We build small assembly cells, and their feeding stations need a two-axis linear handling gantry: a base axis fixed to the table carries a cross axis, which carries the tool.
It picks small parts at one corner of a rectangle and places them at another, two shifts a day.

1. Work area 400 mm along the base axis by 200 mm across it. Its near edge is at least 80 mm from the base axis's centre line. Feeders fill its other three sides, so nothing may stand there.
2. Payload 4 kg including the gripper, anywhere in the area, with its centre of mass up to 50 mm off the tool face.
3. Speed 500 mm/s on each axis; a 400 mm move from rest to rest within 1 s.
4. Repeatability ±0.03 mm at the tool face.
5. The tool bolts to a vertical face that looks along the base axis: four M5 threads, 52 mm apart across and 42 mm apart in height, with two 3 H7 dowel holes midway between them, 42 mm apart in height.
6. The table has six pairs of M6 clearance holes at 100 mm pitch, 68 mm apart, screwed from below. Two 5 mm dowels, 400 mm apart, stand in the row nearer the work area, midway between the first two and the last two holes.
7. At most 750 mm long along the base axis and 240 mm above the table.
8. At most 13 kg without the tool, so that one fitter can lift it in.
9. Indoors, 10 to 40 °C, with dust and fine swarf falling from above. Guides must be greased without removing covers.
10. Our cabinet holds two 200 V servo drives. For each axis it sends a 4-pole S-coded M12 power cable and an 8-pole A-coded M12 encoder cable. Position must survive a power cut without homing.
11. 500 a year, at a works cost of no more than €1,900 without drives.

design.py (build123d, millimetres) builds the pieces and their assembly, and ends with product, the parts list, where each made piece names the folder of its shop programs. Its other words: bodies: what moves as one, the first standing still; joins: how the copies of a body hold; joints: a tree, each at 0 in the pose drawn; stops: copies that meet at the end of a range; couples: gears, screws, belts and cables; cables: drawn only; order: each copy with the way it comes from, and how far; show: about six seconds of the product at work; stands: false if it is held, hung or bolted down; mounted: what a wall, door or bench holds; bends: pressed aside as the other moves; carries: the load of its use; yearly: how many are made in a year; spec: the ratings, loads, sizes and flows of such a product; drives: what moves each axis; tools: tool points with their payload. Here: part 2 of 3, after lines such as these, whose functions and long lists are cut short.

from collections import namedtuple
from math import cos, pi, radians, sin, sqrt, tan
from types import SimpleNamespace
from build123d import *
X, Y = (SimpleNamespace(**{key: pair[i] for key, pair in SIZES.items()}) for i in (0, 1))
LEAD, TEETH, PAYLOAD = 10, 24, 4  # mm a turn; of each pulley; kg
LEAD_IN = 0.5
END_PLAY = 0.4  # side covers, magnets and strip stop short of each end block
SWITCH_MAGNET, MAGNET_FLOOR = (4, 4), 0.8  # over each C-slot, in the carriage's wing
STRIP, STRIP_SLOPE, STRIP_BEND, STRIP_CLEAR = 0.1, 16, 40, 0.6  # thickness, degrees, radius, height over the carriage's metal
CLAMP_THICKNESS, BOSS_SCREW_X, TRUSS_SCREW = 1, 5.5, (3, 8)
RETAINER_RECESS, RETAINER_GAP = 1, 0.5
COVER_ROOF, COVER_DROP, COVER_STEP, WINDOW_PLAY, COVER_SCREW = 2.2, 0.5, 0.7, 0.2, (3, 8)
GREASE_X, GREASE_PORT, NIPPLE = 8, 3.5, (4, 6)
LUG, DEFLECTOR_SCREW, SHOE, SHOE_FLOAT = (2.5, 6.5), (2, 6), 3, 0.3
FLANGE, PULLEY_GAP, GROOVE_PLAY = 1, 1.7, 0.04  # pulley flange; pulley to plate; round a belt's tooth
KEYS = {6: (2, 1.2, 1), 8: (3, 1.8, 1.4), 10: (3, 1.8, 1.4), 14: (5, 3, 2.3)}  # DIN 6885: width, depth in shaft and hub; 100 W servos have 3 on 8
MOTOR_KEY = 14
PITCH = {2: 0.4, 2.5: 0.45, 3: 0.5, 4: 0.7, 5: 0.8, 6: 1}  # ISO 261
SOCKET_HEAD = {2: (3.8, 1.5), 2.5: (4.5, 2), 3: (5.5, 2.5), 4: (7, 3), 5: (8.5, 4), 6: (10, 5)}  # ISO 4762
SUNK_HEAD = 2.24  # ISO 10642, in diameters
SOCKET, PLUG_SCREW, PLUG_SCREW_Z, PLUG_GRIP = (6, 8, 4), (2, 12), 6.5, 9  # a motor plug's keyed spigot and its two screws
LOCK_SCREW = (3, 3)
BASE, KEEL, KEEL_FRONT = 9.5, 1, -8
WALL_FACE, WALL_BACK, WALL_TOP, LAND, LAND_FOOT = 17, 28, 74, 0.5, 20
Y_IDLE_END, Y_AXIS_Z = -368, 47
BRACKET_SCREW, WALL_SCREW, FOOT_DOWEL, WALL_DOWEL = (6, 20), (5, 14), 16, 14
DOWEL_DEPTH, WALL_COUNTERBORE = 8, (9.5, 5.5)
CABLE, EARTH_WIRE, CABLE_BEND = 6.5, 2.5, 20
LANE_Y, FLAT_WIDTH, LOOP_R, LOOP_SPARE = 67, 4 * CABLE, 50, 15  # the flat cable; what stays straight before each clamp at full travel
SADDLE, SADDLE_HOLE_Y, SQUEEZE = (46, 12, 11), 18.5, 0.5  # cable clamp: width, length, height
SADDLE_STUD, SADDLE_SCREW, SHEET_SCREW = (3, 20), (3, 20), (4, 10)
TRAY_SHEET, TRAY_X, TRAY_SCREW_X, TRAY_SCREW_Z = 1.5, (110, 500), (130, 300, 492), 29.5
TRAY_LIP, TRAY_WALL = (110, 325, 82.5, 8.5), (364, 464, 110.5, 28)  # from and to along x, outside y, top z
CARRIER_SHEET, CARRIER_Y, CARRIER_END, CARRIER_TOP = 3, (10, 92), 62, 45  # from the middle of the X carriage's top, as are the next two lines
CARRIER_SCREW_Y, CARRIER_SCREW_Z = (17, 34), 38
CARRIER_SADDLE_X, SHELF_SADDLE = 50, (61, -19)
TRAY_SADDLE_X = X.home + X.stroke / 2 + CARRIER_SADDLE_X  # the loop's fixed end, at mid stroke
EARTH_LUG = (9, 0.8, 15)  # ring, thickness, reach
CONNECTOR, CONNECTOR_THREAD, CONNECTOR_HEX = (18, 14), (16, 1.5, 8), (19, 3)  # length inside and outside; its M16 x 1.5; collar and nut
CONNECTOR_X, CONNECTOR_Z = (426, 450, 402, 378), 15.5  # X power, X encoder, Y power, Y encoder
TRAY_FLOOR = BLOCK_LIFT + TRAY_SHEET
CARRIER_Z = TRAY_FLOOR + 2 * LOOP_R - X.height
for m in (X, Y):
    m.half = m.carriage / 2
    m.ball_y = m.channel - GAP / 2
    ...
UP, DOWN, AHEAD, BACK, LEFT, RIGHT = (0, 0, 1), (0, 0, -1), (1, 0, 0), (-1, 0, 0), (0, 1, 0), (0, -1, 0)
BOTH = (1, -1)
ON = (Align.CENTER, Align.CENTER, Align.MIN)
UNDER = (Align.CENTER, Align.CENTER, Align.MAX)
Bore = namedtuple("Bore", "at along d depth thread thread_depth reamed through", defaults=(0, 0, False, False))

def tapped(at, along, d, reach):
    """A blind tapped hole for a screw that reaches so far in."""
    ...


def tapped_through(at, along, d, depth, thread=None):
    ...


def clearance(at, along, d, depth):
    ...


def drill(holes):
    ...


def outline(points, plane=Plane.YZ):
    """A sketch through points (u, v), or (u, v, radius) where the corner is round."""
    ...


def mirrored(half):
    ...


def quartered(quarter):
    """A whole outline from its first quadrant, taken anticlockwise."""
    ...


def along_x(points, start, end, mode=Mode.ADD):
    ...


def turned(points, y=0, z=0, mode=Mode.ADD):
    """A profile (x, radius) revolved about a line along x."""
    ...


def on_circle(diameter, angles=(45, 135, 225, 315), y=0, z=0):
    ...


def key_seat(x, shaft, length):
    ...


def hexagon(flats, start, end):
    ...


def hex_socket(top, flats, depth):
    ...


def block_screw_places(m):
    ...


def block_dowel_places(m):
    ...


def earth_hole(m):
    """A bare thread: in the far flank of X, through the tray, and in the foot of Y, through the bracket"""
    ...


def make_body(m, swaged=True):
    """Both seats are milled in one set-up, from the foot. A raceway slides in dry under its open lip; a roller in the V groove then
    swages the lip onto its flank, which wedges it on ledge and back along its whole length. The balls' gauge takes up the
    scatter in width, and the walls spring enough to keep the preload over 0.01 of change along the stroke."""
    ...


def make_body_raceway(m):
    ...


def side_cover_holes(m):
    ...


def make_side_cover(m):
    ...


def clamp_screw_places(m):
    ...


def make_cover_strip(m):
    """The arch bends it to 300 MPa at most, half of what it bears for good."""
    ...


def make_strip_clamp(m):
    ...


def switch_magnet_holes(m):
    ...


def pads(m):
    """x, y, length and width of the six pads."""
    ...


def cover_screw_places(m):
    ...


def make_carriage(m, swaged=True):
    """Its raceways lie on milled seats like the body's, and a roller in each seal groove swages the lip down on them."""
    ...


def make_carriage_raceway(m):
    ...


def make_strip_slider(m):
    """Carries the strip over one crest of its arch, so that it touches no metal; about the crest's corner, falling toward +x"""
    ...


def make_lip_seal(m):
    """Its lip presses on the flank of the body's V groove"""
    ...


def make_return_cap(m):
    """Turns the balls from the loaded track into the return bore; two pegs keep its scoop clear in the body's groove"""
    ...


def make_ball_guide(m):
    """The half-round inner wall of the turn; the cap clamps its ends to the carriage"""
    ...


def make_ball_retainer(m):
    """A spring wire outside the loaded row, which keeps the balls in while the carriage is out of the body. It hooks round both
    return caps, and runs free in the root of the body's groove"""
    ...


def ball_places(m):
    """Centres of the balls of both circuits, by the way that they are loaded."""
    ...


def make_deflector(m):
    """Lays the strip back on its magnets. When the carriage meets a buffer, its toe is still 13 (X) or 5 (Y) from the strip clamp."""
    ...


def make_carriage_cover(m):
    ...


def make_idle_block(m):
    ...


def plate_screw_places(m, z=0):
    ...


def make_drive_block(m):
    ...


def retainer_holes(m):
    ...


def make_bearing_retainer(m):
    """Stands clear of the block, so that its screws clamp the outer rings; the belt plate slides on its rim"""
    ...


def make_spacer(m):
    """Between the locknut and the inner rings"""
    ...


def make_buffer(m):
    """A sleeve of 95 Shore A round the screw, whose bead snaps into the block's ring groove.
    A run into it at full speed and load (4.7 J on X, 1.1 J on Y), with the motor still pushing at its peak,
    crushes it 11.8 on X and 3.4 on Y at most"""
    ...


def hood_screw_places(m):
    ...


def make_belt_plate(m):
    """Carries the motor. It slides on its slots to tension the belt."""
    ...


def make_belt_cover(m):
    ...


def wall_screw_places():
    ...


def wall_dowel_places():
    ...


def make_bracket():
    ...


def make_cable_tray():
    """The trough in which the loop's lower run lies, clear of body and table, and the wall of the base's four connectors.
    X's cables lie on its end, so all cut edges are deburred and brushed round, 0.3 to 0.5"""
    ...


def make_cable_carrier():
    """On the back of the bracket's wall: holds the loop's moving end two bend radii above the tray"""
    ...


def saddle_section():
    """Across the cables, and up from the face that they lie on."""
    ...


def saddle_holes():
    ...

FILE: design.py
def make_cable_clamp():
    """A closed saddle, screwed down at both ends: it squeezes the cables' jackets, and takes their pull"""
    with BuildPart() as clamp:
        along_x(saddle_section(), -SADDLE[1] / 2, SADDLE[1] / 2)
        drill(saddle_holes())
    return clamp.part


# ---------------------------------------------------------------- bought units
def make_ball_screw(m):
    """Rolled screw with its ends machined; its right-hand ball track is left plain"""
    (small, _, width), (groove, _, clip) = m.floating_bearing, m.clip
    seat, start, step = m.fixed_bearing[0] / 2, m.idle_floor + 0.8, m.plate_x + m.pulley_x
    end, tight = m.plate_x + m.pulley_x + m.pulley, (small + 0.005) / 2  # k5 under the floating bearing
    with BuildPart() as screw:
        turned([(start, 0), (start, small / 2 - LEAD_IN), (start + LEAD_IN, small / 2),
                (m.floating_x - clip - 0.05, small / 2), (m.floating_x - clip - 0.05, groove / 2), (m.floating_x, groove / 2), (m.floating_x, tight),
                (m.floating_x + width, tight), (m.floating_x + width, m.screw / 2 - 1.5), (m.floating_x + width + 1.5, m.screw / 2),
                (m.fixed_x, m.screw / 2), (m.fixed_x, seat), (step - 0.3, seat), (step, seat - 0.3), (step, m.journal / 2),
                (end - LEAD_IN, m.journal / 2), (end, m.journal / 2 - LEAD_IN), (end, 0)])
        key_seat(m.plate_x + m.belt_x - 1, m.journal, m.key_length)
    return screw.part


def make_ball_nut(m):
    """Flanged nut with a ring groove for grease, and a wiper in each end"""
    (outside, length), (flange, wide, tall, thick) = m.nut, m.nut_flange
    body, bore, groove = outside / 2 - 0.01, m.screw / 2 + 0.05, GREASE_X - m.half
    with BuildPart() as nut:
        turned([(0.5 - length, bore), (0.5 - length, bore + 1), (-length, bore + 1), (-length, body - LEAD_IN), (LEAD_IN - length, body),
                (groove - 2, body), (groove - 2, body - 1), (groove + 2, body - 1), (groove + 2, body),
                (0, body), (0, flange / 2), (thick, flange / 2), (thick, bore + 1), (thick - 0.5, bore + 1), (thick - 0.5, bore)])
        Box(2 * length, wide, tall, mode=Mode.INTERSECT)
        drill([clearance((0, y, z), AHEAD, m.nut_screw[0], thick) for y, z in on_circle(m.nut_circle, m.nut_angles)] + [Bore((groove, 0, 0), UP, 2, body)])
    return nut.part


def make_inner_ring(bore, outside, width):
    with BuildPart() as ring:
        Cylinder(bore / 2 + 0.16 * (outside - bore), width, align=ON)
        Hole(bore / 2)
    return ring.part


def make_outer_ring(bore, outside, width):
    """With its balls and seals."""
    inside, land, rim = bore / 2 + 0.16 * (outside - bore) + 0.05, outside / 2 - 0.17 * (outside - bore), outside / 2
    with BuildPart() as ring:
        side = [(inside, 0.2), (land, 0.2), (land, 0), (rim - 0.3, 0), (rim, 0.3)]
        revolve(outline([*side, *[(r, width - z) for r, z in reversed(side)]], Plane.XZ), Axis.Z)
    return ring.part


def lock_thread(m):
    flats, _, length = m.locknut
    return tapped_through((length - 2.5, 0, flats / 2), DOWN, LOCK_SCREW[0], (flats - m.fixed_bearing[0]) / 2 + 0.5)


def make_locknut(m):
    """Square, with a collar for the spacer and a locking screw"""
    flats, corners, length = m.locknut
    bore = m.fixed_bearing[0] / 2
    with BuildPart() as nut:
        turned([(0, bore), (0, m.spacer[0] / 2), (1.5, m.spacer[0] / 2), (1.5, corners / 2), (length, corners / 2), (length, bore)])
        Box(2 * length, flats, flats, mode=Mode.INTERSECT)
        drill([lock_thread(m)])
    return nut.part


def make_buffer_washer(m):
    with BuildPart() as washer:
        Cylinder(m.buffer[0] / 2 - 0.05, m.washer[1], align=ON)
        Hole(m.washer[0] / 2)
    return washer.part


def make_circlip(groove, outside, thick):
    with BuildPart() as clip:
        with BuildSketch():
            Circle(outside / 2)
            Circle(groove / 2, mode=Mode.SUBTRACT)
            Rectangle(outside, 0.85 * groove, align=(Align.MIN, Align.CENTER), mode=Mode.SUBTRACT)
        extrude(amount=thick)
    return clip.part


def belt_tooth(m, play=0):
    """One tooth of the belt or, with play, its groove in a pulley; about +x."""
    root, tip, high, radius = m.belt_tooth
    flank = [(m.tip_r + 0.1, root / 2 + play), (m.tip_r - high - play, tip / 2 + play, radius + play)]
    return outline([*flank, *[(p[0], -p[1], *p[2:]) for p in reversed(flank)]], Plane.XY)


def set_screw_hole(m, bore):
    return tapped_through((0, m.tip_r, 0), RIGHT, m.set_screw[0], round(m.tip_r - bore / 2, 2))


def make_pulley(m, bore, flanged):
    """Stock pulley about its middle plane, bored H7; its set screw bears on the key. The screw's has no flanges, so that the belt slides on"""
    end, (width, _, depth), groove = m.pulley / 2, KEYS[bore], belt_tooth(m, GROOVE_PLAY)
    rim = [(end, m.flange / 2), (m.face / 2, m.flange / 2), (m.face / 2, m.tip_r)] if flanged else [(end, m.tip_r)]
    with BuildPart() as pulley:
        turned(mirrored([(end - 0.3, bore / 2), (end, bore / 2 + 0.3), *rim]))
        with BuildSketch(Plane.YZ):
            with PolarLocations(0, TEETH):
                add(groove)
        extrude(amount=rim[-1][0], both=True, mode=Mode.SUBTRACT)
        Box(m.pulley, bore / 2 + depth, width, align=(Align.CENTER, Align.MIN, Align.CENTER), mode=Mode.SUBTRACT)
        drill([set_screw_hole(m, bore)])
    return pulley.part


def make_belt(m):
    tooth = belt_tooth(m)
    straight, turn = round(m.centres / m.pitch), 360 / TEETH
    teeth = [Location((k * m.pitch, 0), a) for k in range(1, straight) for a in (90, 270)]
    teeth += [Location((y, 0), start + k * turn) for y, start in ((0, 90), (m.centres, 270)) for k in range(TEETH // 2 + 1)]
    with BuildPart() as belt:
        with BuildSketch(Plane.YZ):
            with Locations((m.centres / 2, 0)):
                SlotCenterToCenter(m.centres, 2 * (m.tip_r + m.belt_back))
                SlotCenterToCenter(m.centres, 2 * m.tip_r, mode=Mode.SUBTRACT)
            with Locations(*teeth):
                add(tooth)
        extrude(amount=m.belt_width / 2, both=True)
    return belt.part


def socket_outline():
    """One corner is cut off, as the key."""
    wide, tall = SOCKET[0] / 2, SOCKET[1] / 2
    return [(-wide, -tall), (wide, -tall), (wide, tall - 2), (wide - 2, tall), (-wide, tall)]


def make_motor(m):
    """Servo motor with its encoder cap: flange face at x = 0, sockets toward +y."""
    half, bolt, rear = m.frame / 2, m.motor_circle / 2 / sqrt(2), -m.motor_length
    flat, wide = bolt - m.flute, m.motor_end[0] / 2

    def square(size):
        return quartered([(size, size - 2), (size - 2, size)])

    def fluted(size, flat):
        step = [(size, flat - 3), (size - 1.5, flat - 2), (size - 1.5, flat - 0.5), (size - 2, flat)] if m is X else [(size, flat - 1), (size - 1, flat)]
        return quartered([*step, (flat, flat, m.flute), *[p[::-1] for p in reversed(step)]])

    with BuildPart() as motor:
        along_x(quartered([(half, half, 2.5)]), -m.motor_flange, 0)
        along_x(fluted(half - 0.4, flat + m.cap_flute - 0.4), -m.motor_seam - 1, -m.motor_shield + 1)
        along_x(fluted(half - 0.4, flat - 0.4), -m.motor_flange - 1, -m.motor_flange)
        along_x(fluted(half, flat), -m.motor_shield, -m.motor_flange - 0.3)
        along_x(fluted(half, flat + m.cap_flute), -m.motor_cap, -m.motor_seam - 0.5)
        if m is Y:  # the small frame has a square rear shield, with the heads of its tie screws in the cap's flutes
            along_x(square(half), -m.motor_seam, -m.motor_shield)
            for y, z in on_circle(m.motor_circle + 1):
                turned([(-m.motor_seam, 0), (-m.motor_seam, 1.8), (-m.motor_seam - 1.8, 1.8), (-m.motor_seam - 1.8, 0.8), (-m.motor_seam - 1, 0)], y, z)
        else:  # the large frame has a notch in its flange, and small ones along the cap's seam
            with Locations((0, flat, half)):
                Box(m.motor_flange, 8, 3, mode=Mode.SUBTRACT)
            with Locations(*[(-m.motor_seam, y, z) for y, z in quartered([(half, flat - 3), (flat - 3, half)])]):
                Box(3, 4, 4, mode=Mode.SUBTRACT)
        turned([(rear, 0), (rear, m.motor_end[1] / 2), (-m.motor_cap, wide), (-m.motor_cap, 0)])
        turned([(0, 0), (0, m.pilot / 2 - 0.01), (2.5, m.pilot / 2 - 0.01), (3, m.pilot / 2 - LEAD_IN), (3, 0)])
        boss = [(rear, 0), *[(rear + x, y) for y, x in m.encoder_boss], (rear + m.encoder_boss[-1][1], 0)]
        extrude(outline(boss, Plane.XY), m.encoder_width / 2, both=True)
        for y, z in on_circle(2 * wide + 5, m.cap_angles):  # heads of the cap's screws
            with Locations(Plane((-m.motor_cap + 4, y, z), z_dir=BACK)):
                Cylinder(2.4, 6.8, align=ON)
            drill([Bore((-m.motor_cap - 2.8, y, z), AHEAD, 2, 1)])
        for x in m.plug_x:
            extrude(outline([(u - x, v) for u, v in socket_outline()], Plane.XZ.offset(-half)), SOCKET[2], dir=RIGHT, mode=Mode.SUBTRACT)
        drill([clearance((0, y, z), BACK, m.motor_screw[0], m.motor_flange) for y, z in on_circle(m.motor_circle)])
        drill([Bore((3, 0, 0), BACK, m.shaft[0] + 0.1, m.motor_shield), *plug_threads(m)])
    return motor.part


def plug_threads(m):
    return [tapped((-x, m.frame / 2, s * PLUG_SCREW_Z), RIGHT, PLUG_SCREW[0], PLUG_SCREW[1] - PLUG_GRIP) for x in m.plug_x for s in BOTH]


def make_motor_shaft(m):
    d, length = m.shaft
    with BuildPart() as shaft:
        turned([(3.1 - m.motor_shield, 0), (3.1 - m.motor_shield, d / 2), (length - LEAD_IN, d / 2), (length, d / 2 - LEAD_IN), (length, 0)])
        key_seat(motor_key_x(m) - m.motor_step, d, MOTOR_KEY)
    return shaft.part


def motor_key_x(m):
    return m.motor_step + m.shaft[1] - 1.5 - MOTOR_KEY / 2


def make_motor_plug(m):
    """Angled plug."""
    length, out, tall = m.plug
    with BuildPart() as plug:
        Box(length, out, tall, align=(Align.CENTER, Align.MIN, Align.CENTER))
        chamfer([edge for edge in plug.edges() if edge.center().Y > 0], 2.5)
        extrude(outline(socket_outline(), Plane.XZ), SOCKET[2], dir=RIGHT)
        for mouth in [(0, out, s * PLUG_SCREW_Z) for s in BOTH]:
            drill([clearance(mouth, RIGHT, PLUG_SCREW[0], out), Bore(mouth, RIGHT, 4.2, out - PLUG_GRIP)])
    return plug.part


def make_connector():
    """Keyed M12 panel plug, moulded onto its lead, about the inner face of its wall; the cabinet's cable screws onto it"""
    (inside, outside), (thread, _, length), (flats, collar) = CONNECTOR, CONNECTOR_THREAD, CONNECTOR_HEX
    with BuildPart() as connector:
        turned([(-inside, 0), (-inside, 6), (6 - inside, 7.5), (0, 7.5), (0, thread / 2), (length - LEAD_IN, thread / 2), (length, thread / 2 - LEAD_IN),
                (length, 6), (outside, 6), (outside, 4.2), (length - 2, 4.2), (length - 2, 0)])
        hexagon(flats, -collar, 0)
        along_x(mirrored([(0.75, 3.2), (0.75, 5)]), length - 2, outside)  # its key
    return connector.part


def make_connector_nut():
    flats, thick = CONNECTOR_HEX
    with BuildPart() as nut:
        hexagon(flats, 0, thick)
        drill([Bore((0, 0, 0), AHEAD, CONNECTOR_THREAD[0], thick)])
    return nut.part


def make_earth_lug():
    """Its teeth bite through the anodising; the wire leaves toward +x"""
    ring, thick, reach = EARTH_LUG
    barrel = EARTH_WIRE / 2 + 0.5
    with BuildPart() as lug:
        Cylinder(ring / 2, thick, align=ON)
        Box(reach, 2 * barrel, thick, align=(Align.MIN, Align.CENTER, Align.MIN))
        turned([(reach / 2, 0), (reach / 2, barrel), (reach, barrel), (reach, 0)], z=thick + EARTH_WIRE / 2)
        Hole(X.earth_screw[0] / 2 + 0.15)
    return lug.part


def make_magnet_strip(m):
    with BuildPart() as magnet:
        Box(m.length - 2 * END_PLAY, *m.magnet, align=UNDER)
    return magnet.part


def make_switch_magnet():
    with BuildPart() as magnet:
        Cylinder(SWITCH_MAGNET[0] / 2, SWITCH_MAGNET[1], align=ON)
        chamfer(magnet.edges().filter_by(GeomType.CIRCLE), 0.2)
    return magnet.part


def make_ball(m):
    with BuildPart() as ball:
        Sphere(m.ball / 2)
    return ball.part


def make_key(shaft, length):
    """DIN 6885 A, as it lies in a shaft along x."""
    width, depth, _ = KEYS[shaft]
    with BuildPart() as key:
        with BuildSketch(Plane.XY.offset(shaft / 2 - depth)):
            SlotOverall(length, width)
        extrude(amount=width)
    return key.part


def make_dowel(d, length):
    with BuildPart() as dowel:
        Cylinder(d / 2, length, align=ON)
        chamfer(dowel.edges().filter_by(GeomType.CIRCLE), d / 10)
    return dowel.part


def shank(d, length):
    revolve(outline([(0, 0), (0, -length), (0.38 * d, -length), (d / 2, 0.12 * d - length), (d / 2, 0)], Plane.XZ), Axis.Z)


def make_cap_screw(d, length):
    head, key = SOCKET_HEAD[d]
    with BuildPart() as screw:
        Cylinder(head / 2, d, align=ON)
        chamfer(screw.edges().sort_by(Axis.Z)[-1], d / 10)
        shank(d, length)
        hex_socket(d, key, 0.55 * d)
    return screw.part


def make_sunk_screw(d, length):
    with BuildPart() as screw:
        Cone(d / 2, SUNK_HEAD * d / 2, (SUNK_HEAD - 1) * d / 2, align=UNDER)
        shank(d, length)
        hex_socket(0, 2, 1.3)
    return screw.part


def round_head(diameter, high):
    with BuildSketch(Plane.XZ, mode=Mode.PRIVATE) as head:
        with BuildLine():
            Polyline((0, high), (0, 0), (diameter / 2, 0), (diameter / 2, 0.4))
            TangentArc((0, high), (diameter / 2, 0.4), tangent=(1, 0))
        make_face()
    revolve(head.sketch, Axis.Z)


def make_button_screw(d, length):
    with BuildPart() as screw:
        round_head(1.9 * d, 0.6 * d)
        shank(d, length)
        hex_socket(0.6 * d, 2, 1.2)
    return screw.part


def make_truss_screw(d, length):
    """JIS B 1111 truss head, with a cross recess."""
    high = 1.9
    with BuildPart() as screw:
        round_head(2.3 * d, high)
        shank(d, length)
        with Locations((0, 0, high)):
            Box(3, 0.7, 1.3, align=UNDER, mode=Mode.SUBTRACT)
            Box(0.7, 3, 1.3, align=UNDER, mode=Mode.SUBTRACT)
    return screw.part


def make_set_screw(d, length):
    with BuildPart() as screw:
        shank(d, length)
        hex_socket(0, d / 2, 0.39 * length)
    return screw.part


def make_stud(d, length):
    """Self-clinching; its head lies flush in the sheet."""
    with BuildPart() as stud:
        Cylinder(d / 2, length, align=ON)
        chamfer(stud.edges().sort_by(Axis.Z)[-1], 0.12 * d)
    return stud.part


def make_stud_nut():
    """M3, with a nylon insert."""
    with BuildPart() as nut:
        with BuildSketch():
            RegularPolygon(2.75, 6, major_radius=False)
        extrude(amount=2.4)
        with Locations((0, 0, 2.4)):
            Cone(2.6, 2.2, 1.6, align=ON)
        Hole(SADDLE_STUD[0] / 2)
    return nut.part


def make_grease_nipple():
    """Flush funnel type."""
    with BuildPart() as nipple:
        shank(*NIPPLE)
        hex_socket(0, 2, 1.5)
        Cone(0.5, 1.5, 1, align=UNDER, mode=Mode.SUBTRACT)
        Cylinder(0.5, NIPPLE[1], align=UNDER, mode=Mode.SUBTRACT)
    return nipple.part


# ---------------------------------------------------------------- where the copies stand
def facing(at, way):
    """The place of a screw whose head looks that way."""
    return Location(Plane(at, z_dir=way))


BRACKET = Pos(X.pose, 0, X.height)
X.place = Location()
Y.place = BRACKET * Location(Plane((WALL_FACE, Y_IDLE_END, Y_AXIS_Z), x_dir=LEFT, z_dir=BACK))
for m in (X, Y):
    m.slide = m.place * Pos(m.pose, 0, 0)
    m.spindle = m.place * Pos(0, 0, m.axis_z)
    m.drive = m.spindle * Pos(m.plate_x, 0, 0) * Rot(m.side, 0, 0)
    m.rotor = m.drive * Pos(0, m.centres, 0) * Rot(-m.side, 0, 0)
    m.motor = m.drive * Pos(m.motor_step, m.centres, 0) * Rot(m.motor_turn, 0, 0)


def module_places(m):
    """The places of each piece's copies, under the body that they belong to."""
    here, slide, spindle, drive = m.place, m.slide, m.spindle, m.drive
    middle, ends = here * Pos(m.length / 2, 0, 0), (Rot(0, 0, 0), Rot(0, 0, 180))
    caps = [slide * end * Pos(m.half, s * m.turn_y, m.ball_z) * Rot(90 - 90 * s, 0, 0) for end in ends for s in BOTH]
    pair = [spindle * facing((m.fixed_x + k * m.fixed_bearing[2], 0, 0), AHEAD) for k in (0, 1)]
    floating = [spindle * facing((m.floating_x, 0, 0), AHEAD)]
    retainer = drive * Pos(RETAINER_GAP, 0, 0)

    def wheel(name, hub, shaft, key_x):
        centre = hub * Pos(m.belt_x, 0, 0)
        width, depth, _ = KEYS[shaft]
        return {f"{name} pulley": [centre * Rot(90, 0, 0)],
                f"{name} key": [hub * Pos(key_x, 0, 0)],
                "set screw": [centre * Pos(0, 0, shaft / 2 - depth + width + m.set_screw[1])]}

    fixed = {
        "body": [here],
        "body raceway": [middle * end * Pos(0, m.ball_y, m.ball_z) * Rot(90, 0, 0) for end in ends],
        "side cover": [middle * end for end in ends],
        "magnet strip": [middle * end * Pos(0, m.magnet_y, m.strip_z) for end in ends],
        "side screw": [middle * end * facing(hole.at, LEFT) for end in ends for hole in side_cover_holes(m)],
        "cover strip": [here * Pos(0, 0, m.strip_z)],
        "strip clamp": [middle * end * Pos(-m.length / 2, 0, m.strip_z + STRIP) for end in ends],
        "clamp screw": [here * Pos(x, y, m.strip_z + STRIP + CLAMP_THICKNESS) for x, y in clamp_screw_places(m)],
        "idle block": [here],
        "drive block": [here * Pos(m.length, 0, 0)],
        "block screw": [here * facing((x, y, z), way) for x, way in ((m.idle_counterbore[1] - m.idle_block, BACK), (m.plate_x - m.drive_counterbore[1], AHEAD))
                        for y, z in block_screw_places(m)],
        "block dowel": [here * facing((x, y, z), way) for x, way in ((-m.block_dowel_out, AHEAD), (m.length + m.block_dowel_out, BACK))
                        for y, z in block_dowel_places(m)],
        "buffer": [spindle * Pos(m.idle_spout - m.buffer_seat, 0, 0), spindle * Pos(m.length - m.drive_spout + m.buffer_seat, 0, 0) * ends[1]],
        "buffer washer": [spindle * facing((m.washer_x, 0, 0), AHEAD), spindle * facing((m.length - m.drive_spout + m.cup, 0, 0), BACK)],
        "fixed bearing outer": pair,
        "floating bearing outer": floating,
        "bearing retainer": [retainer],
        "retainer screw": [retainer * facing(hole.at, AHEAD) for hole in retainer_holes(m)],
        "belt plate": [drive],
        "plate screw": [drive * facing((m.plate_grip, y, z), AHEAD) for y, z in plate_screw_places(m)],
        "motor": [m.motor],
        "motor screw": [drive * facing((m.motor_step - m.motor_flange, y, z), BACK) for y, z in on_circle(m.motor_circle, y=m.centres)],
        "power plug": [m.motor * Pos(-m.plug_x[0], m.frame / 2, 0)],
        "encoder plug": [m.motor * Pos(-m.plug_x[1], m.frame / 2, 0)],
        "plug screw": [m.motor * Pos(0, PLUG_GRIP, 0) * facing(hole.at, LEFT) for hole in plug_threads(m)],
        "belt": [drive * Pos(m.belt_x, 0, 0)],
        "belt cover": [drive * Pos(m.plate, 0, 0)],
        "belt cover screw": [drive * facing((m.plate + m.notch_floor, y, z), AHEAD) for y, z in hood_screw_places(m)],
    }
    carriage = {
        "carriage": [slide],
        "carriage raceway": [slide * end * Pos(0, m.ball_y, m.ball_z) * ends[1] * Rot(90, 0, 0) for end in ends],
        "lip seal": [slide * end * Pos(0, m.flank, m.seal_z) for end in ends],
        "ball": [slide * Pos(*p) for _, row in ball_places(m) for p in row],
        "ball guide": caps,
        "return cap": caps,
        "cap screw": [cap * facing((m.cap_flange, m.cap_screw_y - m.turn_y, 0), AHEAD) for cap in caps],
        "ball retainer": [slide * end * Pos(0, m.turn_y, m.ball_z) for end in ends],
        "strip slider": [slide * end * Pos(m.ramp_top, 0, m.crest_z) for end in ends],
        "switch magnet": [slide * Pos(*hole.at) * Pos(0, 0, -hole.depth) for hole in switch_magnet_holes(m)],
        "ball nut": [slide * Pos(m.half, 0, m.axis_z)],
        "nut screw": [slide * facing((m.half + m.nut_flange[3], y, z), AHEAD) for y, z in on_circle(m.nut_circle, m.nut_angles, z=m.axis_z)],
        "grease nipple": [slide * facing((GREASE_X, s * m.wall[1], m.grease_z), (0, s, 0)) for s in BOTH],
        "grease plug": [slide * facing((GREASE_X, 0, m.keel_z), DOWN)],
        "deflector": [slide * end * Pos(0, 0, m.strip_z + SHOE_FLOAT) for end in ends],
        "deflector screw": [slide * end * facing((m.half + LUG[0], s * m.deflector_screw_y, m.grease_z), AHEAD) for end in ends for s in BOTH],
        "carriage cover": [slide],
        "cover screw": [slide * Pos(x, y, m.cover_z) for x, y in cover_screw_places(m)],
    }
    screw = {
        "ball screw": [spindle],
        "fixed bearing inner": pair,
        "floating bearing inner": floating,
        "circlip": [spindle * Pos(m.floating_x - m.clip[2], 0, 0) * Rot(0, 90, 0)],
        "spacer": [spindle * Pos(m.spacer_x, 0, 0)],
        "locknut": [spindle * Pos(m.locknut_x, 0, 0)],
        "lock screw": [spindle * Pos(m.locknut_x + lock_thread(m).at[0], 0, m.fixed_bearing[0] / 2 + LOCK_SCREW[1])],
        **wheel("screw", spindle * Pos(m.plate_x, 0, 0), m.journal, m.belt_x - 1),
    }
    rotor = {
        "motor shaft": [m.rotor * Pos(m.motor_step, 0, 0)],
        **wheel("motor", m.rotor, m.shaft[0], motor_key_x(m)),
    }
    return {"fixed": fixed, "carriage": carriage, "screw": screw, "rotor": rotor}


for m in (X, Y):
    m.places, m.members = {}, {}
    for group, kinds in module_places(m).items():
        for kind, places in kinds.items():
            before = m.places.setdefault(kind, [])
            m.members.setdefault(group, []).extend(f"{m.name} {kind}-{len(before) + k + 1}" for k in range(len(places)))
            before.extend(places)

# Connectors in the tray's wall: X power, X encoder, Y power, Y encoder
CONNECTORS = [Pos(x, TRAY_WALL[2] - TRAY_SHEET, CONNECTOR_Z) * Rot(0, 0, 90) for x in CONNECTOR_X]
# Cable clamps: on the shelf, at the loop's moving end and at its fixed end
SADDLES = [BRACKET * Pos(*SHELF_SADDLE, BASE) * Rot(0, 0, -90), BRACKET * Pos(CARRIER_SADDLE_X, LANE_Y, CARRIER_Z), Pos(TRAY_SADDLE_X, LANE_Y, TRAY_FLOOR)]
STUDS = [place * Pos(*hole.at[:2], -sheet) for place, sheet in zip(SADDLES[1:], (CARRIER_SHEET, TRAY_SHEET)) for hole in saddle_holes()]
X.lug = Pos(0, TRAY_SHEET, 0) * Location(Plane(earth_hole(X).at, x_dir=BACK, z_dir=LEFT))
Y.lug = Y.place * Pos(0, 0, WALL_FACE - WALL_BACK) * Location(Plane(earth_hole(Y).at, x_dir=RIGHT, z_dir=DOWN))


def copies(m, kind, piece):
    return [place * piece for place in m.places[kind]]


if __name__ == "__main__":
    assembly = Compound(children=[
        *copies(X, "body", make_body(X)),  # X body
        *copies(X, "body raceway", make_body_raceway(X)),  # X body raceway
        *copies(X, "side cover", make_side_cover(X)),  # X side cover
        *copies(X, "magnet strip", make_magnet_strip(X)),  # X magnet strip
        *copies(X, "side screw", make_truss_screw(*TRUSS_SCREW)),  # X side screw
        *copies(X, "cover strip", make_cover_strip(X)),  # X cover strip
        *copies(X, "strip clamp", make_strip_clamp(X)),  # X strip clamp
        *copies(X, "clamp screw", make_truss_screw(*TRUSS_SCREW)),  # X clamp screw
        *copies(X, "idle block", make_idle_block(X)),  # X idle block
        *copies(X, "drive block", make_drive_block(X)),  # X drive block
        *copies(X, "block screw", make_cap_screw(*X.block_screw)),  # X block screw
        *copies(X, "block dowel", make_dowel(*X.block_dowel)),  # X block dowel
        *copies(X, "buffer", make_buffer(X)),  # X buffer
        *copies(X, "buffer washer", make_buffer_washer(X)),  # X buffer washer
        *copies(X, "carriage", make_carriage(X)),  # X carriage
        *copies(X, "carriage raceway", make_carriage_raceway(X)),  # X carriage raceway
        *copies(X, "lip seal", make_lip_seal(X)),  # X lip seal
        *copies(X, "ball", make_ball(X)),  # X ball
        *copies(X, "ball guide", make_ball_guide(X)),  # X ball guide
        *copies(X, "return cap", make_return_cap(X)),  # X return cap
        *copies(X, "cap screw", make_cap_screw(*X.cap_screw)),  # X cap screw
        *copies(X, "ball retainer", make_ball_retainer(X)),  # X ball retainer
        *copies(X, "strip slider", make_strip_slider(X)),  # X strip slider
        *copies(X, "switch magnet", make_switch_magnet()),  # X switch magnet
        *copies(X, "grease nipple", make_grease_nipple()),  # X grease nipple
        *copies(X, "grease plug", make_set_screw(*X.grease_plug)),  # X grease plug
        *copies(X, "deflector", make_deflector(X)),  # X deflector
        *copies(X, "deflector screw", make_cap_screw(*DEFLECTOR_SCREW)),  # X deflector screw
        *copies(X, "carriage cover", make_carriage_cover(X)),  # X carriage cover
        *copies(X, "cover screw", make_sunk_screw(*COVER_SCREW)),  # X cover screw
        *copies(X, "ball screw", make_ball_screw(X)),  # X ball screw
        *copies(X, "ball nut", make_ball_nut(X)),  # X ball nut
        *copies(X, "nut screw", make_cap_screw(*X.nut_screw)),  # X nut screw
        *copies(X, "fixed bearing outer", make_outer_ring(*X.fixed_bearing)),  # X fixed bearing outer
        *copies(X, "fixed bearing inner", make_inner_ring(*X.fixed_bearing)),  # X fixed bearing inner
        *copies(X, "floating bearing outer", make_outer_ring(*X.floating_bearing)),  # X floating bearing outer
        *copies(X, "floating bearing inner", make_inner_ring(*X.floating_bearing)),  # X floating bearing inner
        *copies(X, "circlip", make_circlip(*X.clip)),  # X circlip
        *copies(X, "bearing retainer", make_bearing_retainer(X)),  # X bearing retainer
        *copies(X, "retainer screw", make_cap_screw(*X.retainer_screw)),  # X retainer screw
        *copies(X, "spacer", make_spacer(X)),  # X spacer
        *copies(X, "locknut", make_locknut(X)),  # X locknut
        *copies(X, "lock screw", make_set_screw(*LOCK_SCREW)),  # X lock screw
        *copies(X, "belt plate", make_belt_plate(X)),  # X belt plate
        *copies(X, "plate screw", make_cap_screw(*X.plate_screw)),  # X plate screw
        *copies(X, "motor", make_motor(X)),  # X motor
        *copies(X, "motor shaft", make_motor_shaft(X)),  # X motor shaft
        *copies(X, "motor screw", make_cap_screw(*X.motor_screw)),  # X motor screw
        *copies(X, "power plug", make_motor_plug(X)),  # X power plug
        *copies(X, "encoder plug", make_motor_plug(X)),  # X encoder plug
        *copies(X, "plug screw", make_cap_screw(*PLUG_SCREW)),  # X plug screw
        *copies(X, "screw pulley", make_pulley(X, X.journal, flanged=False)),  # X screw pulley
        *copies(X, "motor pulley", make_pulley(X, X.shaft[0], flanged=True)),  # X motor pulley
        *copies(X, "screw key", make_key(X.journal, X.key_length)),  # X screw key
        *copies(X, "motor key", make_key(X.shaft[0], MOTOR_KEY)),  # X motor key
        *copies(X, "set screw", make_set_screw(*X.set_screw)),  # X set screw
        *copies(X, "belt", make_belt(X)),  # X belt
        *copies(X, "belt cover", make_belt_cover(X)),  # X belt cover
        *copies(X, "belt cover screw", make_button_screw(*X.hood_screw)),  # X belt cover screw
        *copies(Y, "body", make_body(Y)),  # Y body
        *copies(Y, "body raceway", make_body_raceway(Y)),  # Y body raceway
        *copies(Y, "side cover", make_side_cover(Y)),  # Y side cover
        *copies(Y, "magnet strip", make_magnet_strip(Y)),  # Y magnet strip
        *copies(Y, "side screw", make_truss_screw(*TRUSS_SCREW)),  # Y side screw
        *copies(Y, "cover strip", make_cover_strip(Y)),  # Y cover strip
        *copies(Y, "strip clamp", make_strip_clamp(Y)),  # Y strip clamp
        *copies(Y, "clamp screw", make_truss_screw(*TRUSS_SCREW)),  # Y clamp screw
        *copies(Y, "idle block", make_idle_block(Y)),  # Y idle block
        *copies(Y, "drive block", make_drive_block(Y)),  # Y drive block
        *copies(Y, "block screw", make_cap_screw(*Y.block_screw)),  # Y block screw
        *copies(Y, "block dowel", make_dowel(*Y.block_dowel)),  # Y block dowel
        *copies(Y, "buffer", make_buffer(Y)),  # Y buffer
        *copies(Y, "buffer washer", make_buffer_washer(Y)),  # Y buffer washer
        *copies(Y, "carriage", make_carriage(Y)),  # Y carriage
        *copies(Y, "carriage raceway", make_carriage_raceway(Y)),  # Y carriage raceway
        *copies(Y, "lip seal", make_lip_seal(Y)),  # Y lip seal
        *copies(Y, "ball", make_ball(Y)),  # Y ball
        *copies(Y, "ball guide", make_ball_guide(Y)),  # Y ball guide
        *copies(Y, "return cap", make_return_cap(Y)),  # Y return cap
        *copies(Y, "cap screw", make_cap_screw(*Y.cap_screw)),  # Y cap screw
        *copies(Y, "ball retainer", make_ball_retainer(Y)),  # Y ball retainer
        *copies(Y, "strip slider", make_strip_slider(Y)),  # Y strip slider
        *copies(Y, "switch magnet", make_switch_magnet()),  # Y switch magnet
        *copies(Y, "grease nipple", make_grease_nipple()),  # Y grease nipple
        *copies(Y, "grease plug", make_set_screw(*Y.grease_plug)),  # Y grease plug
        *copies(Y, "deflector", make_deflector(Y)),  # Y deflector
        *copies(Y, "deflector screw", make_cap_screw(*DEFLECTOR_SCREW)),  # Y deflector screw
        *copies(Y, "carriage cover", make_carriage_cover(Y)),  # Y carriage cover
        *copies(Y, "cover screw", make_sunk_screw(*COVER_SCREW)),  # Y cover screw
        *copies(Y, "ball screw", make_ball_screw(Y)),  # Y ball screw
        *copies(Y, "ball nut", make_ball_nut(Y)),  # Y ball nut
        *copies(Y, "nut screw", make_cap_screw(*Y.nut_screw)),  # Y nut screw
        *copies(Y, "fixed bearing outer", make_outer_ring(*Y.fixed_bearing)),  # Y fixed bearing outer
        *copies(Y, "fixed bearing inner", make_inner_ring(*Y.fixed_bearing)),  # Y fixed bearing inner
        *copies(Y, "floating bearing outer", make_outer_ring(*Y.floating_bearing)),  # Y floating bearing outer
        *copies(Y, "floating bearing inner", make_inner_ring(*Y.floating_bearing)),  # Y floating bearing inner
        *copies(Y, "circlip", make_circlip(*Y.clip)),  # Y circlip
        *copies(Y, "bearing retainer", make_bearing_retainer(Y)),  # Y bearing retainer
        *copies(Y, "retainer screw", make_cap_screw(*Y.retainer_screw)),  # Y retainer screw
        *copies(Y, "spacer", make_spacer(Y)),  # Y spacer
        *copies(Y, "locknut", make_locknut(Y)),  # Y locknut
        *copies(Y, "lock screw", make_set_screw(*LOCK_SCREW)),  # Y lock screw
        *copies(Y, "belt plate", make_belt_plate(Y)),  # Y belt plate
        *copies(Y, "plate screw", make_cap_screw(*Y.plate_screw)),  # Y plate screw
        *copies(Y, "motor", make_motor(Y)),  # Y motor
        *copies(Y, "motor shaft", make_motor_shaft(Y)),  # Y motor shaft
        *copies(Y, "motor screw", make_cap_screw(*Y.motor_screw)),  # Y motor screw
        *copies(Y, "power plug", make_motor_plug(Y)),  # Y power plug
        *copies(Y, "encoder plug", make_motor_plug(Y)),  # Y encoder plug
        *copies(Y, "plug screw", make_cap_screw(*PLUG_SCREW)),  # Y plug screw
        *copies(Y, "screw pulley", make_pulley(Y, Y.journal, flanged=False)),  # Y screw pulley
        *copies(Y, "motor pulley", make_pulley(Y, Y.shaft[0], flanged=True)),  # Y motor pulley
        *copies(Y, "screw key", make_key(Y.journal, Y.key_length)),  # Y screw key
        *copies(Y, "motor key", make_key(Y.shaft[0], MOTOR_KEY)),  # Y motor key
        *copies(Y, "set screw", make_set_screw(*Y.set_screw)),  # Y set screw
        *copies(Y, "belt", make_belt(Y)),  # Y belt
        *copies(Y, "belt cover", make_belt_cover(Y)),  # Y belt cover
        *copies(Y, "belt cover screw", make_button_screw(*Y.hood_screw)),  # Y belt cover screw
        BRACKET * make_bracket(),  # Bracket-1
        *[BRACKET * Pos(x, y, BASE) * make_cap_screw(*BRACKET_SCREW) for x, y, *_ in pads(X) if x],  # Bracket screw
        *[BRACKET * Pos(0, s * X.pad_y, 1 - DOWEL_DEPTH) * make_dowel(X.pad_dowel, FOOT_DOWEL) for s in BOTH],  # Foot dowel
        *[BRACKET * facing((WALL_BACK - WALL_COUNTERBORE[1], y, z), AHEAD) * make_cap_screw(*WALL_SCREW) for y, z in wall_screw_places()],  # Wall screw
        *[BRACKET * facing((WALL_FACE + 1 - DOWEL_DEPTH, y, z), AHEAD) * make_dowel(Y.foot_dowel, WALL_DOWEL) for y, z in wall_dowel_places()],  # Wall dowel
        make_cable_tray(),  # Cable tray-1
        *[facing((x, X.width / 2 + TRAY_SHEET, TRAY_SCREW_Z), LEFT) * make_cap_screw(*SHEET_SCREW) for x in TRAY_SCREW_X],  # Tray screw
        BRACKET * make_cable_carrier(),  # Cable carrier-1
        *[BRACKET * facing((WALL_BACK + CARRIER_SHEET, y, CARRIER_SCREW_Z), AHEAD) * make_cap_screw(*SHEET_SCREW) for y in CARRIER_SCREW_Y],  # Carrier screw
        *[place * make_cable_clamp() for place in SADDLES],  # Cable clamp
        *[SADDLES[0] * Pos(*hole.at) * make_cap_screw(*SADDLE_SCREW) for hole in saddle_holes()],  # Shelf screw
        *[place * make_stud(*SADDLE_STUD) for place in STUDS],  # Clamp stud

        *[place * Pos(*hole.at) * make_stud_nut() for place in SADDLES[1:] for hole in saddle_holes()],  # Clamp nut
        *[m.lug * make_earth_lug() for m in (X, Y)],  # Earth lug
        X.lug * Pos(0, 0, EARTH_LUG[1]) * make_cap_screw(*X.earth_screw),  # X earth screw-1
        Y.lug * Pos(0, 0, EARTH_LUG[1]) * make_cap_screw(*Y.earth_screw),  # Y earth screw-1
        *[place * make_connector() for place in CONNECTORS[0::2]],  # Power connector
        *[place * make_connector() for place in CONNECTORS[1::2]],  # Encoder connector
        *[place * Pos(TRAY_SHEET, 0, 0) * make_connector_nut() for place in CONNECTORS],  # Connector nut
    ])


# ---------------------------------------------------------------- product
BRIGHT, DARK, BLACK = "aluminium", "#3c3c42 anodised", "#2a2a2d plastic"


def named(m, kind, *numbers):
    return [f"{m.name} {kind}-{n}" for n in numbers or range(1, len(m.places[kind]) + 1)]


def point(place, *at):
    return [round(v, 3) for v in (place * Pos(*at)).position]


def way(place, direction):
    return [round(v, 3) for v in (place * Pos(*direction)).position - place.position]


def cap_screw(size):
    return {"bought": "ISO4762 M%gx%g" % size, "finish": "zinc steel"}


def female(hole):
    end = Vector(hole.at) + Vector(hole.along) * hole.thread_depth
    return {"male": False, "d": hole.thread, "pitch": PITCH[hole.thread], "from": hole.at, "to": list(end)}


def module_pieces(m):
    pick = lambda x, y: x if m is X else y
    male = lambda d, pitch, start, end: [{"male": True, "d": d, "pitch": pitch, "from": start, "to": end}]
    made = {
        "body": ("aluminium 6063-T6", BRIGHT), "side cover": ("aluminium 6063-T6", BRIGHT), "carriage": ("aluminium 6061-T6", BRIGHT),
        "body raceway": ("bearing steel 100Cr6", "steel"), "carriage raceway": ("bearing steel 100Cr6", "steel"),
        "cover strip": ("stainless spring steel 301", "stainless steel"), "strip clamp": ("stainless steel 304", "stainless steel"),
        "idle block": ("aluminium 6061-T6", DARK), "drive block": ("aluminium 6061-T6", DARK), "belt plate": ("aluminium 6061-T6", DARK),
        "belt cover": ("ABS", "#3c3c42 plastic"), "carriage cover": ("ABS", BLACK), "deflector": ("acetal (POM)", "black plastic"),
        "return cap": ("acetal (POM)", BLACK), "ball guide": ("acetal (POM)", BLACK),
        "lip seal": ("rubber NBR", "black rubber"), "buffer": ("TPU", "black rubber"),
        "bearing retainer": ("free-cutting steel 11SMnPb30", "blackened steel"), "spacer": ("free-cutting steel 11SMnPb30", "blackened steel"),
        "strip slider": ("acetal (POM)", BLACK), "ball retainer": ("stainless spring steel 301", "stainless steel"),
    }
    pieces = {kind: {"folder": f"{m.name} {kind}".lower().replace(" ", "_"), "material": material, "finish": finish} for kind, (material, finish) in made.items()}
    pieces["cover strip"]["flexible"] = pieces["ball retainer"]["flexible"] = True
    pieces["body"]["set"] = pieces["carriage"]["set"] = True
    seat = m.fixed_bearing[0]
    ball_screw = {"bought": f"ball screw {m.screw} x {LEAD} with preloaded flange nut, ends machined", "material": "steel", "finish": "steel"}
    motor = {"bought": f"AC servo motor 200 V {pick('400 W 1.27', '100 W 0.32')} N m 3000 rpm, {m.frame} mm frame, "
                       "with battery-less multi-turn absolute encoder, 17 bit a turn and 16 bit of turns"}
    # No grease way reaches the bearings, so all are sealed and greased for life. The fixed ones are a matched pair, back to back.
    fixed = {"bought": "angular contact ball bearing %s-2RS, %g x %g x %g" % (pick(7001, 708), *m.fixed_bearing), "material": "steel", "finish": "steel"}
    floating = {"bought": "ball bearing %s-2RS, %g x %g x %g" % (pick(6000, 606), *m.floating_bearing), "material": "steel", "finish": "steel"}
    truss = {"bought": "truss head screw JIS B 1111 M%gx%g" % TRUSS_SCREW, "material": "steel", "finish": "zinc steel",
             "threads": male(TRUSS_SCREW[0], PITCH[TRUSS_SCREW[0]], [0, 0, 0], [0, 0, -TRUSS_SCREW[1]])}
    key = lambda shaft, length: {"bought": f"parallel key DIN 6885 A {KEYS[shaft][0]} x {KEYS[shaft][0]} x {length}", "material": "steel", "finish": "steel"}
    pulley = lambda bore, flanges: {"bought": f"timing pulley {TEETH} {pick('T5', '3M')}, low-backlash grooves, hard anodised, {flanges}, bore {bore} H7 with keyway",
                                    "material": "aluminium", "finish": BRIGHT, "threads": [female(set_screw_hole(m, bore))]}
    pieces.update({
        "ball screw": {**ball_screw, "grams": pick(850, 260), "threads": male(seat, 1, [m.locknut_x - 2, 0, 0], [m.plate_x + m.pulley_x, 0, 0])},
        "ball nut": {**ball_screw, "grams": pick(230, 85)},
        "motor": {**motor, "finish": "#1d1d20 paint", "grams": pick(1080, 440), "threads": [female(hole) for hole in plug_threads(m)]},
        "motor shaft": {**motor, "finish": "steel", "material": "steel", "grams": pick(120, 30)},
        "power plug": {"bought": "keyed angled motor power plug, 4 poles, 250 V 10 A", "finish": "#1d1d20 plastic", "material": "PBT-GF30", "grams": 8},
        "encoder plug": {"bought": "keyed angled encoder plug, 7 poles", "finish": "#1d1d20 plastic", "material": "PBT-GF30", "grams": 6},
        "fixed bearing outer": {**fixed, "grams": pick(15, 9)}, "fixed bearing inner": {**fixed, "grams": pick(6, 3)},
        "floating bearing outer": floating, "floating bearing inner": floating,
        "buffer washer": {"bought": f"support washer DIN 988 S {m.washer[0]} x {m.buffer[0]} x {m.washer[1]}", "material": "steel", "finish": "steel"},
        "circlip": {"bought": f"DIN6799 {m.clip[0]}", "flexible": True},
        "locknut": {"bought": f"square bearing locknut M{seat}x1", "material": "steel", "finish": "blackened steel",
                    "threads": [{"male": False, "d": seat, "pitch": 1, "from": [0, 0, 0], "to": [m.locknut[2], 0, 0]}, female(lock_thread(m))]},
        "lock screw": {"bought": "ISO4026 M%gx%g" % LOCK_SCREW}, "plug screw": cap_screw(PLUG_SCREW),
        "belt": {"bought": f"toothed belt {pick('T5', '3M')}-{2 * m.centres + TEETH * m.pitch}, {m.belt_width} wide, glass cord", "material": "rubber", "finish": "black rubber"},
        "ball": {"bought": f"BALL {m.ball}"},  # sorted in gauges 0.002 apart; each module gets the gauge that preloads its measured tracks
        "magnet strip": {"bought": "bonded ferrite magnetic strip %g x %g" % m.magnet, "material": "ferrite", "finish": "black plastic", "grams": pick(13, 4)},
        "grease nipple": {"bought": f"flush grease nipple M{NIPPLE[0]}", "material": "steel", "finish": "blackened steel",
                          "threads": male(NIPPLE[0], PITCH[NIPPLE[0]], [0, 0, 0], [0, 0, -NIPPLE[1]])},
        "grease plug": {"bought": "ISO4026 M%gx%g" % m.grease_plug}, "set screw": {"bought": "ISO4026 M%gx%g" % m.set_screw},
        "screw key": key(m.journal, m.key_length), "motor key": key(m.shaft[0], MOTOR_KEY),
        "screw pulley": pulley(m.journal, "no flanges"), "motor pulley": pulley(m.shaft[0], "two flanges"),
        "block dowel": {"bought": "ISO2338 %gx%g" % m.block_dowel}, "switch magnet": {"bought": "MAGNET %gx%g" % SWITCH_MAGNET},
        "side screw": truss, "clamp screw": truss, "cover screw": {"bought": "ISO10642 M%gx%g" % COVER_SCREW, "finish": "zinc steel"},
        "block screw": cap_screw(m.block_screw), "retainer screw": cap_screw(m.retainer_screw), "plate screw": cap_screw(m.plate_screw),
        "motor screw": cap_screw(m.motor_screw), "cap screw": cap_screw(m.cap_screw),
        "nut screw": cap_screw(m.nut_screw), "deflector screw": cap_screw(DEFLECTOR_SCREW),
        "belt cover screw": {"bought": "ISO7380 M%gx%g" % m.hood_screw},
    })
    return {f"{m.name} {kind}": piece for kind, piece in pieces.items()}


def module_joins(m):
    pairs = [("floating bearing inner", 1, "ball screw", 1, "press"), ("buffer", 1, "idle block", 1, "snap"), ("buffer", 2, "drive block", 1, "snap"),
             ("grease plug", 1, "carriage", 1, "glue"),  # thread sealant
             ("set screw", 1, "screw pulley", 1, "glue"), ("set screw", 2, "motor pulley", 1, "glue"), ("lock screw", 1, "locknut", 1, "glue")]  # threadlocker
    for n in (1, 2):
        pairs += [("body", 1, "body raceway", n, "stake"), ("carriage", 1, "carriage raceway", n, "stake"), ("lip seal", n, "carriage", 1, "glue"),
                  ("magnet strip", n, "side cover", n, "glue"), ("switch magnet", n, "carriage", 1, "glue"), ("strip slider", n, "carriage", 1, "press")]
    pairs += [("ball retainer", n, "return cap", cap, "snap") for n, cap in ((1, 1), (1, 4), (2, 2), (2, 3))]
    pairs += [("block dowel", n, "body", 1, "press") for n in range(1, 5)]  # m6 in H7
    return [[*named(m, a, i), *named(m, b, k), how] for a, i, b, k, how in pairs]


def module_order(m):
    """Screws that ride on a carriage go in with medium threadlocker, as do those that turn.
    Those of the carriage covers and belt covers go in dry, with a nylon patch on the thread: no liquid may reach these mouldings."""
    through = m.length + 60

    def put(direction, travel, kind, *numbers, together=None):
        return {"put": named(m, kind, *numbers) + (named(m, together, *numbers) if together else []), "from": way(m.place, direction), "travel": travel}

    def aside(kind, number, direction, travel, *steps):
        group = f"{m.name} {kind} {number}"
        return [{"group": group, "steps": [{"put": named(m, kind, number)}, *steps]}, {"put": ["@" + group], "from": way(m.place, direction), "travel": travel}]

    balls, count = [], 0
    for direction, row in ball_places(m):
        balls.append([put(direction, 20 if count else m.carriage + 5, "ball", count + k + 1) for k in range(len(row))])
        count += len(row)
    return [
        {"put": named(m, "body")},
        put(BACK, through, "body raceway"),
        *aside("carriage", 1, AHEAD, through,
               put(BACK, m.carriage + 5, "carriage raceway"), put(UP, 20, "strip slider"), put(UP, 20, "switch magnet"),
               put(LEFT, 20, "lip seal", 1), put(RIGHT, 20, "lip seal", 2),
               put(LEFT, 20, "grease nipple", 1), put(RIGHT, 20, "grease nipple", 2), put(DOWN, 20, "grease plug"),
               *balls[0], *balls[1], *balls[2],  # fed in grease, until caps and retainers shut them in
               put(AHEAD, 20, "ball guide", 1, 2), put(BACK, 20, "ball guide", 3, 4),
               *balls[3], *balls[4],
               put(AHEAD, 20, "return cap", 1), put(AHEAD, 20, "return cap", 2), put(AHEAD, 20, "cap screw", 1, 2),
               put(BACK, 20, "return cap", 3), put(BACK, 20, "return cap", 4), put(BACK, 20, "cap screw", 3, 4),
               put(LEFT, 20, "ball retainer", 1), put(RIGHT, 20, "ball retainer", 2),
               put(AHEAD, m.pose + m.carriage, "ball screw", together="ball nut"), put(AHEAD, 30, "nut screw")),
        put(BACK, 20, "block dowel", 1, 2), put(AHEAD, 20, "block dowel", 3, 4),
        # The nut's screws are only finger-tight so far. Two setting plates on the dowels hold the screw's journals; the carriage is run
        # to the drive end, where the screw centres the nut, and a straight driver tightens them through that plate. The plates come off.
        *aside("drive block", 1, AHEAD, 110, put(BACK, 30, "buffer washer", 2), put(BACK, 30, "buffer", 2)),
        put(AHEAD, 30, "block screw", 5, 6, 7, 8),
        *[put(AHEAD, 60, "fixed bearing outer", n, together="fixed bearing inner") for n in (1, 2)],
        put(AHEAD, 50, "bearing retainer"), put(AHEAD, 30, "retainer screw"), put(AHEAD, 50, "spacer"),
        put(AHEAD, 50, "locknut"), put(UP, 40, "lock screw"),
        put(BACK, 60, "buffer", 1), put(BACK, 40, "buffer washer", 1),
        put(BACK, 40, "floating bearing outer", together="floating bearing inner"), put(UP, 40, "circlip"),
        put(BACK, 40, "idle block"), put(BACK, 30, "block screw", 1, 2, 3, 4),  # the carriage, run to this end, seats the buffer
        *aside("side cover", 1, LEFT, 40, put(UP, 10, "magnet strip", 1)), put(LEFT, 20, "side screw", 1, 2),
        *aside("side cover", 2, RIGHT, 40, put(UP, 10, "magnet strip", 2)), put(RIGHT, 20, "side screw", 3, 4),
        put(UP, 30, "cover strip"),
        put(UP, 30, "deflector"), put(AHEAD, 12, "deflector screw", 1, 2), put(BACK, 12, "deflector screw", 3, 4),
        put(UP, 30, "carriage cover"), put(UP, 20, "cover screw"),
        put(UP, 20, "strip clamp"), put(UP, 20, "clamp screw"),
        put(UP, 40, "screw key"), put(AHEAD, 40, "screw pulley"), put(UP, 40, "set screw", 1),
        # The endless belt is hung between the flanges while the plate is off. The plate then passes over the plain pulley,
        # so that the belt slides squarely into its grooves, and is drawn aside to tension it before its screws are tightened.
        *aside("belt plate", 1, AHEAD, m.motor_length + 40,
               put(BACK, 40, "motor", together="motor shaft"),
               *[{"put": named(m, "motor screw", n), "path": [way(m.motor, (-m.motor_screw[1] - 1, 0, 0)), way(m.drive, (0, 0, 2 * z))]}
                 for n, (_, z) in enumerate(on_circle(m.motor_circle), 1)],
               put(UP, 40, "motor key"), put(AHEAD, 40, "motor pulley"), put(UP, 40, "set screw", 2),
               {"put": named(m, "belt"), "in_place": "wound"}),
        put(AHEAD, 40, "plate screw"),
        put(AHEAD, 40, "belt cover"), put(AHEAD, 40, "belt cover screw"),
        {"put": named(m, "power plug") + named(m, "encoder plug"), "from": way(m.motor, LEFT), "travel": 20},
        {"put": named(m, "plug screw"), "from": way(m.motor, LEFT), "travel": 25},
    ]


def module_joints(m, on):
    """The slide's range runs from buffer to buffer; the soft limits of the working stroke lie the overtravel inside it."""
    a, axis = m.name.lower(), way(m.place, AHEAD)
    return [{"name": a, "type": "slide", "on": on, "moves": f"{a} carriage", "at": point(m.slide, 0, 0, m.ball_z), "axis": axis,
             "range": [end - m.pose for end in m.ends]},
            {"name": f"{a} screw", "type": "hinge", "on": on, "moves": f"{a} screw", "at": point(m.spindle, m.fixed_x + m.fixed_bearing[2], 0, 0), "axis": axis},
            {"name": f"{a} rotor", "type": "hinge", "on": on, "moves": f"{a} rotor", "at": point(m.motor, 0, 0, 0), "axis": axis}]


def module_stops(m):
    a = m.name.lower()
    return [{"joint": a, "at": m.ends[0] - m.pose, "between": named(m, "carriage") + named(m, "buffer", 1)},
            {"joint": a, "at": m.ends[1] - m.pose, "between": named(m, "ball nut") + named(m, "buffer", 2)}]


def module_couples(m):
    a = m.name.lower()
    return [{"follows": f"{a} screw", "drive": a, "ratio": -360 / LEAD, "between": named(m, "ball screw") + named(m, "ball nut"), "unit": True},
            {"follows": f"{a} rotor", "drive": f"{a} screw", "between": named(m, "motor pulley") + named(m, "screw pulley"), "belt": f"{m.name} belt-1"}]


def in_clamp(n, k, heading):
    """Where a cable enters and leaves a clamp. Lane 0 is power and 1 the encoder; -1 and 2 are the flat cable's spines."""
    x, y, z = point(SADDLES[n], 0, (k - 0.5) * CABLE, CABLE / 2)
    return [([x + e * heading[0] * SADDLE[1] / 2, y + e * heading[1] * SADDLE[1] / 2, z], heading) for e in (-1, 1)]


def to_connector(n, last):
    """On along the tray, and round into the back of a connector."""
    (_, lane, low), heading = last
    end = point(CONNECTORS[n], -CONNECTOR[0], 0, 0)
    return [([end[0] - heading[0] * CABLE_BEND, lane, low], heading), (end, LEFT)]


def plug_mouth(m, k):
    """Where the lead leaves a motor's plug, downward."""
    x, y, z = point(m.motor, -m.plug_x[k], m.frame / 2 + m.plug[1] / 2, 0)
    return [x, y, z - m.plug[2] / 2]


def x_cable(k):
    """From a plug of the X motor down, under the motor and along the tray to its connector"""
    (x, y, z), lane, low = plug_mouth(X, k), LANE_Y + (k - 0.5) * CABLE, TRAY_FLOOR + CABLE / 2
    route = [([x, y, z], DOWN), ([x, y - CABLE_BEND, low], RIGHT), ([x, lane + CABLE_BEND, low], RIGHT), ([x - CABLE_BEND, lane, low], BACK)]
    return [["frame", *p] for p in (*route, *to_connector(k, route[-1]))]


def rolling_loop(k):
    """One lane of the flat cable, from the carrier's clamp to the tray's. The bend rolls at half the carriage's speed"""
    moving, fixed = in_clamp(1, k, BACK), in_clamp(2, k, AHEAD)
    (start, lane, high), low = moving[1][0], fixed[0][0][2]
    bend_x = start - (X.pose - X.ends[0]) / 2 - LOOP_SPARE
    return [*[["x carriage", *p] for p in (*moving, ([bend_x, lane, high], BACK))], *[["frame", *p] for p in (([bend_x, lane, low], AHEAD), *fixed)]]


def y_cable(k):
    """From a plug of the Y motor over the wall, through the shelf's clamp and round into the loop, then to its connector"""
    (x, y, z), shelf, loop = plug_mouth(Y, k), in_clamp(0, k, LEFT), rolling_loop(k)
    (start, lane, high), turn = loop[0][1], CABLE_BEND + k * CABLE
    carried = [([x, y, z], [0.3, 0, -1]), ([x + CABLE_BEND, y, z - 14], AHEAD), ([shelf[0][0][0], y + 8, z - 45], DOWN),
               *shelf, ([start + turn, lane - turn, high], LEFT)]
    return [*[["x carriage", *p] for p in carried], *loop, *[["frame", *p] for p in to_connector(2 + k, loop[-1][1:])]]


def earth_wires():
    """From X's lug in a slack bow into its power connector, and from Y's up the wall into its power plug"""
    start_x, start_y = (point(m.lug, EARTH_LUG[2], 0, EARTH_LUG[1] + EARTH_WIRE / 2) for m in (X, Y))
    (x, y, z), end_x = plug_mouth(Y, 0), point(CONNECTORS[0], -CONNECTOR[0], 0, (CABLE + EARTH_WIRE) / 2)
    return [[["frame", *p] for p in ((start_x, BACK), ([end_x[0], start_x[1] + CABLE_BEND, start_x[2] - 4], LEFT), (end_x, LEFT))],
            [["x carriage", *p] for p in ((start_y, UP), ([start_y[0] + 1, y - 22, z - 28], UP), ([x + 10, y - 19, z - 16], [-1, 0.6, 0.2]), ([x - 2, y - 4, z], UP))]]


def several(kind, first, last):
    return [f"{kind}-{n}" for n in range(first, last + 1)]


def panel_plug(name):
    d, pitch, length = CONNECTOR_THREAD
    return {"bought": name, "material": "PA6", "finish": "black plastic", "grams": 15,
            "threads": [{"male": True, "d": d, "pitch": pitch, "from": [0, 0, 0], "to": [length, 0, 0]}]}


product = {
    "name": "Two-axis cantilever ball screw gantry",
    "yearly": 500,
    "pieces": {
        **module_pieces(X), **module_pieces(Y),
        "Bracket": {"folder": "bracket", "material": "aluminium 6061-T6", "finish": BRIGHT},
        "Bracket screw": cap_screw(BRACKET_SCREW), "Wall screw": cap_screw(WALL_SCREW),
        "Tray screw": cap_screw(SHEET_SCREW), "Carrier screw": cap_screw(SHEET_SCREW), "Shelf screw": cap_screw(SADDLE_SCREW),
        "Clamp stud": {"bought": "STUD M%gx%g" % SADDLE_STUD}, "Clamp nut": {"bought": f"ISO10511 M{SADDLE_STUD[0]}"},
        "Foot dowel": {"bought": f"ISO2338 {X.pad_dowel}x{FOOT_DOWEL}"}, "Wall dowel": {"bought": f"ISO2338 {Y.foot_dowel}x{WALL_DOWEL}"},
        "Cable tray": {"folder": "cable_tray", "material": "aluminium 5052-H32", "finish": BRIGHT},
        "Cable carrier": {"folder": "cable_carrier", "material": "aluminium 5052-H32", "finish": BRIGHT},
        "Cable clamp": {"folder": "cable_clamp", "material": "acetal (POM)", "finish": "black plastic"},
        "Earth lug": {"bought": "toothed earthing ring terminal M5, for 1.5 mm2", "material": "brass", "finish": "zinc steel", "grams": 1},
        "X earth screw": cap_screw(X.earth_screw), "Y earth screw": cap_screw(Y.earth_screw),
        "Power connector": panel_plug("M12 S-coded panel power plug, 3 poles and earth, 630 V 12 A"),
        "Encoder connector": panel_plug("M12 A-coded screened panel encoder plug, 8 poles"),
        "Connector nut": {"bought": "panel nut M%gx%g" % CONNECTOR_THREAD[:2], "material": "brass", "finish": "zinc steel",
                          "threads": [{"male": False, "d": CONNECTOR_THREAD[0], "pitch": CONNECTOR_THREAD[1], "from": [0, 0, 0], "to": [CONNECTOR_HEX[1], 0, 0]}]},
    },
    "bodies": {
        "frame": [*X.members["fixed"], "Cable tray-1", "Earth lug-1", "X earth screw-1"],
        "x carriage": [*X.members["carriage"], *Y.members["fixed"], "Bracket-1", "Cable carrier-1", "Earth lug-2", "Y earth screw-1",
                       *[copy for kind in ("Foot dowel", "Wall dowel", "Carrier screw", "Cable clamp", "Shelf screw", "Clamp stud", "Clamp nut") for copy in several(kind, 1, 2)],
                       *several("Bracket screw", 1, 4), *several("Wall screw", 1, 6)],
        "x screw": X.members["screw"], "x rotor": X.members["rotor"],
        "y carriage": Y.members["carriage"], "y screw": Y.members["screw"], "y rotor": Y.members["rotor"],
    },
    "joins": [*module_joins(X), *module_joins(Y),
              *[[stud, "Cable carrier-1", "press"] for stud in several("Clamp stud", 1, 2)], *[[stud, "Cable tray-1", "press"] for stud in several("Clamp stud", 3, 4)],
              *[[f"Foot dowel-{n}", "X carriage-1", "press"] for n in (1, 2)], *[[f"Wall dowel-{n}", "Y body-1", "press"] for n in (1, 2)]],  # m6 in H7
    "joints": module_joints(X, "frame") + module_joints(Y, "x carriage"),
    "stops": module_stops(X) + module_stops(Y),
    "couples": module_couples(X) + module_couples(Y),
    "bends": [[f"{m.name} cover strip-1", copy] for m in (X, Y) for kind in ("strip slider", "carriage", "deflector", "carriage cover") for copy in named(m, kind)],
    # Thrust: motor torque x 2 pi / lead x 0.85. Speed: 3,000 rpm x lead. The controller ramps at 5 m/s2.
    "drives": [{"joint": "x", "by": ["X motor-1", "X motor shaft-1"], "rated": 680, "peak": 2000, "speed": 500, "brake": False},
               {"joint": "y", "by": ["Y motor-1", "Y motor shaft-1"], "rated": 170, "peak": 500, "speed": 500, "brake": False}],
    "tools": [{"on": "Y carriage-1", "at": point(Y.slide, 0, 0, Y.height), "payload_kg": PAYLOAD}],
    # The two servo drives stand in a cabinet (230 V AC, 24 V DC control); the modules hold no board, brake, fan or switch.
    # X power:   drive X, 3 x 200 V and earth, 2.4 A rated, 7.2 A peak; Power connector-1, 4 x 0.5 mm2, X power plug-1
    # X encoder: drive X, 5 V 0.2 A and serial data; Encoder connector-1, 3 screened pairs, X encoder plug-1
    # Y power:   drive Y, 3 x 200 V and earth, 1.1 A rated, 3.3 A peak; Power connector-2, 4 x 0.5 mm2, Y power plug-1
    # Y encoder: drive Y, 5 V 0.2 A and serial data; Encoder connector-2, 3 screened pairs, Y encoder plug-1
    # Each drive limits its motor's current and trips on overload. The cabinet's stop button opens both drives' torque-off inputs.
    # The encoders count turns without supply or battery (X needs 41, Y 21), so home and soft limits outlast a power cut and a push by hand.
    # Drop-in switches in the C-slots are the user's option; the carriages' magnets trip them. The gantry has no guard: it works in a guarded cell.
    # Between carrier and tray, Y's two cables lie in one self-supporting flat cable, 26 x 6.5, sold for linear axes without a chain: a spine
    # of links in each edge of its jacket stops the bend at R 50 (7.7 thicknesses), keeps it in its plane, and carries the upper run (220 at most).
    # Anodising insulates, so each body has its own earth wire, 1.5 mm2, from its power cable's earth pin; X's lug earths the tray too, Y's the bracket.
    "cables": [*[{"d": CABLE, "finish": "black rubber", "through": route(k)} for route in (x_cable, y_cable) for k in (0, 1)],
               *[{"d": CABLE, "finish": "black rubber", "through": rolling_loop(k)} for k in (-1, 2)],
               *[{"d": EARTH_WIRE, "finish": "green plastic", "through": route} for route in earth_wires()]],
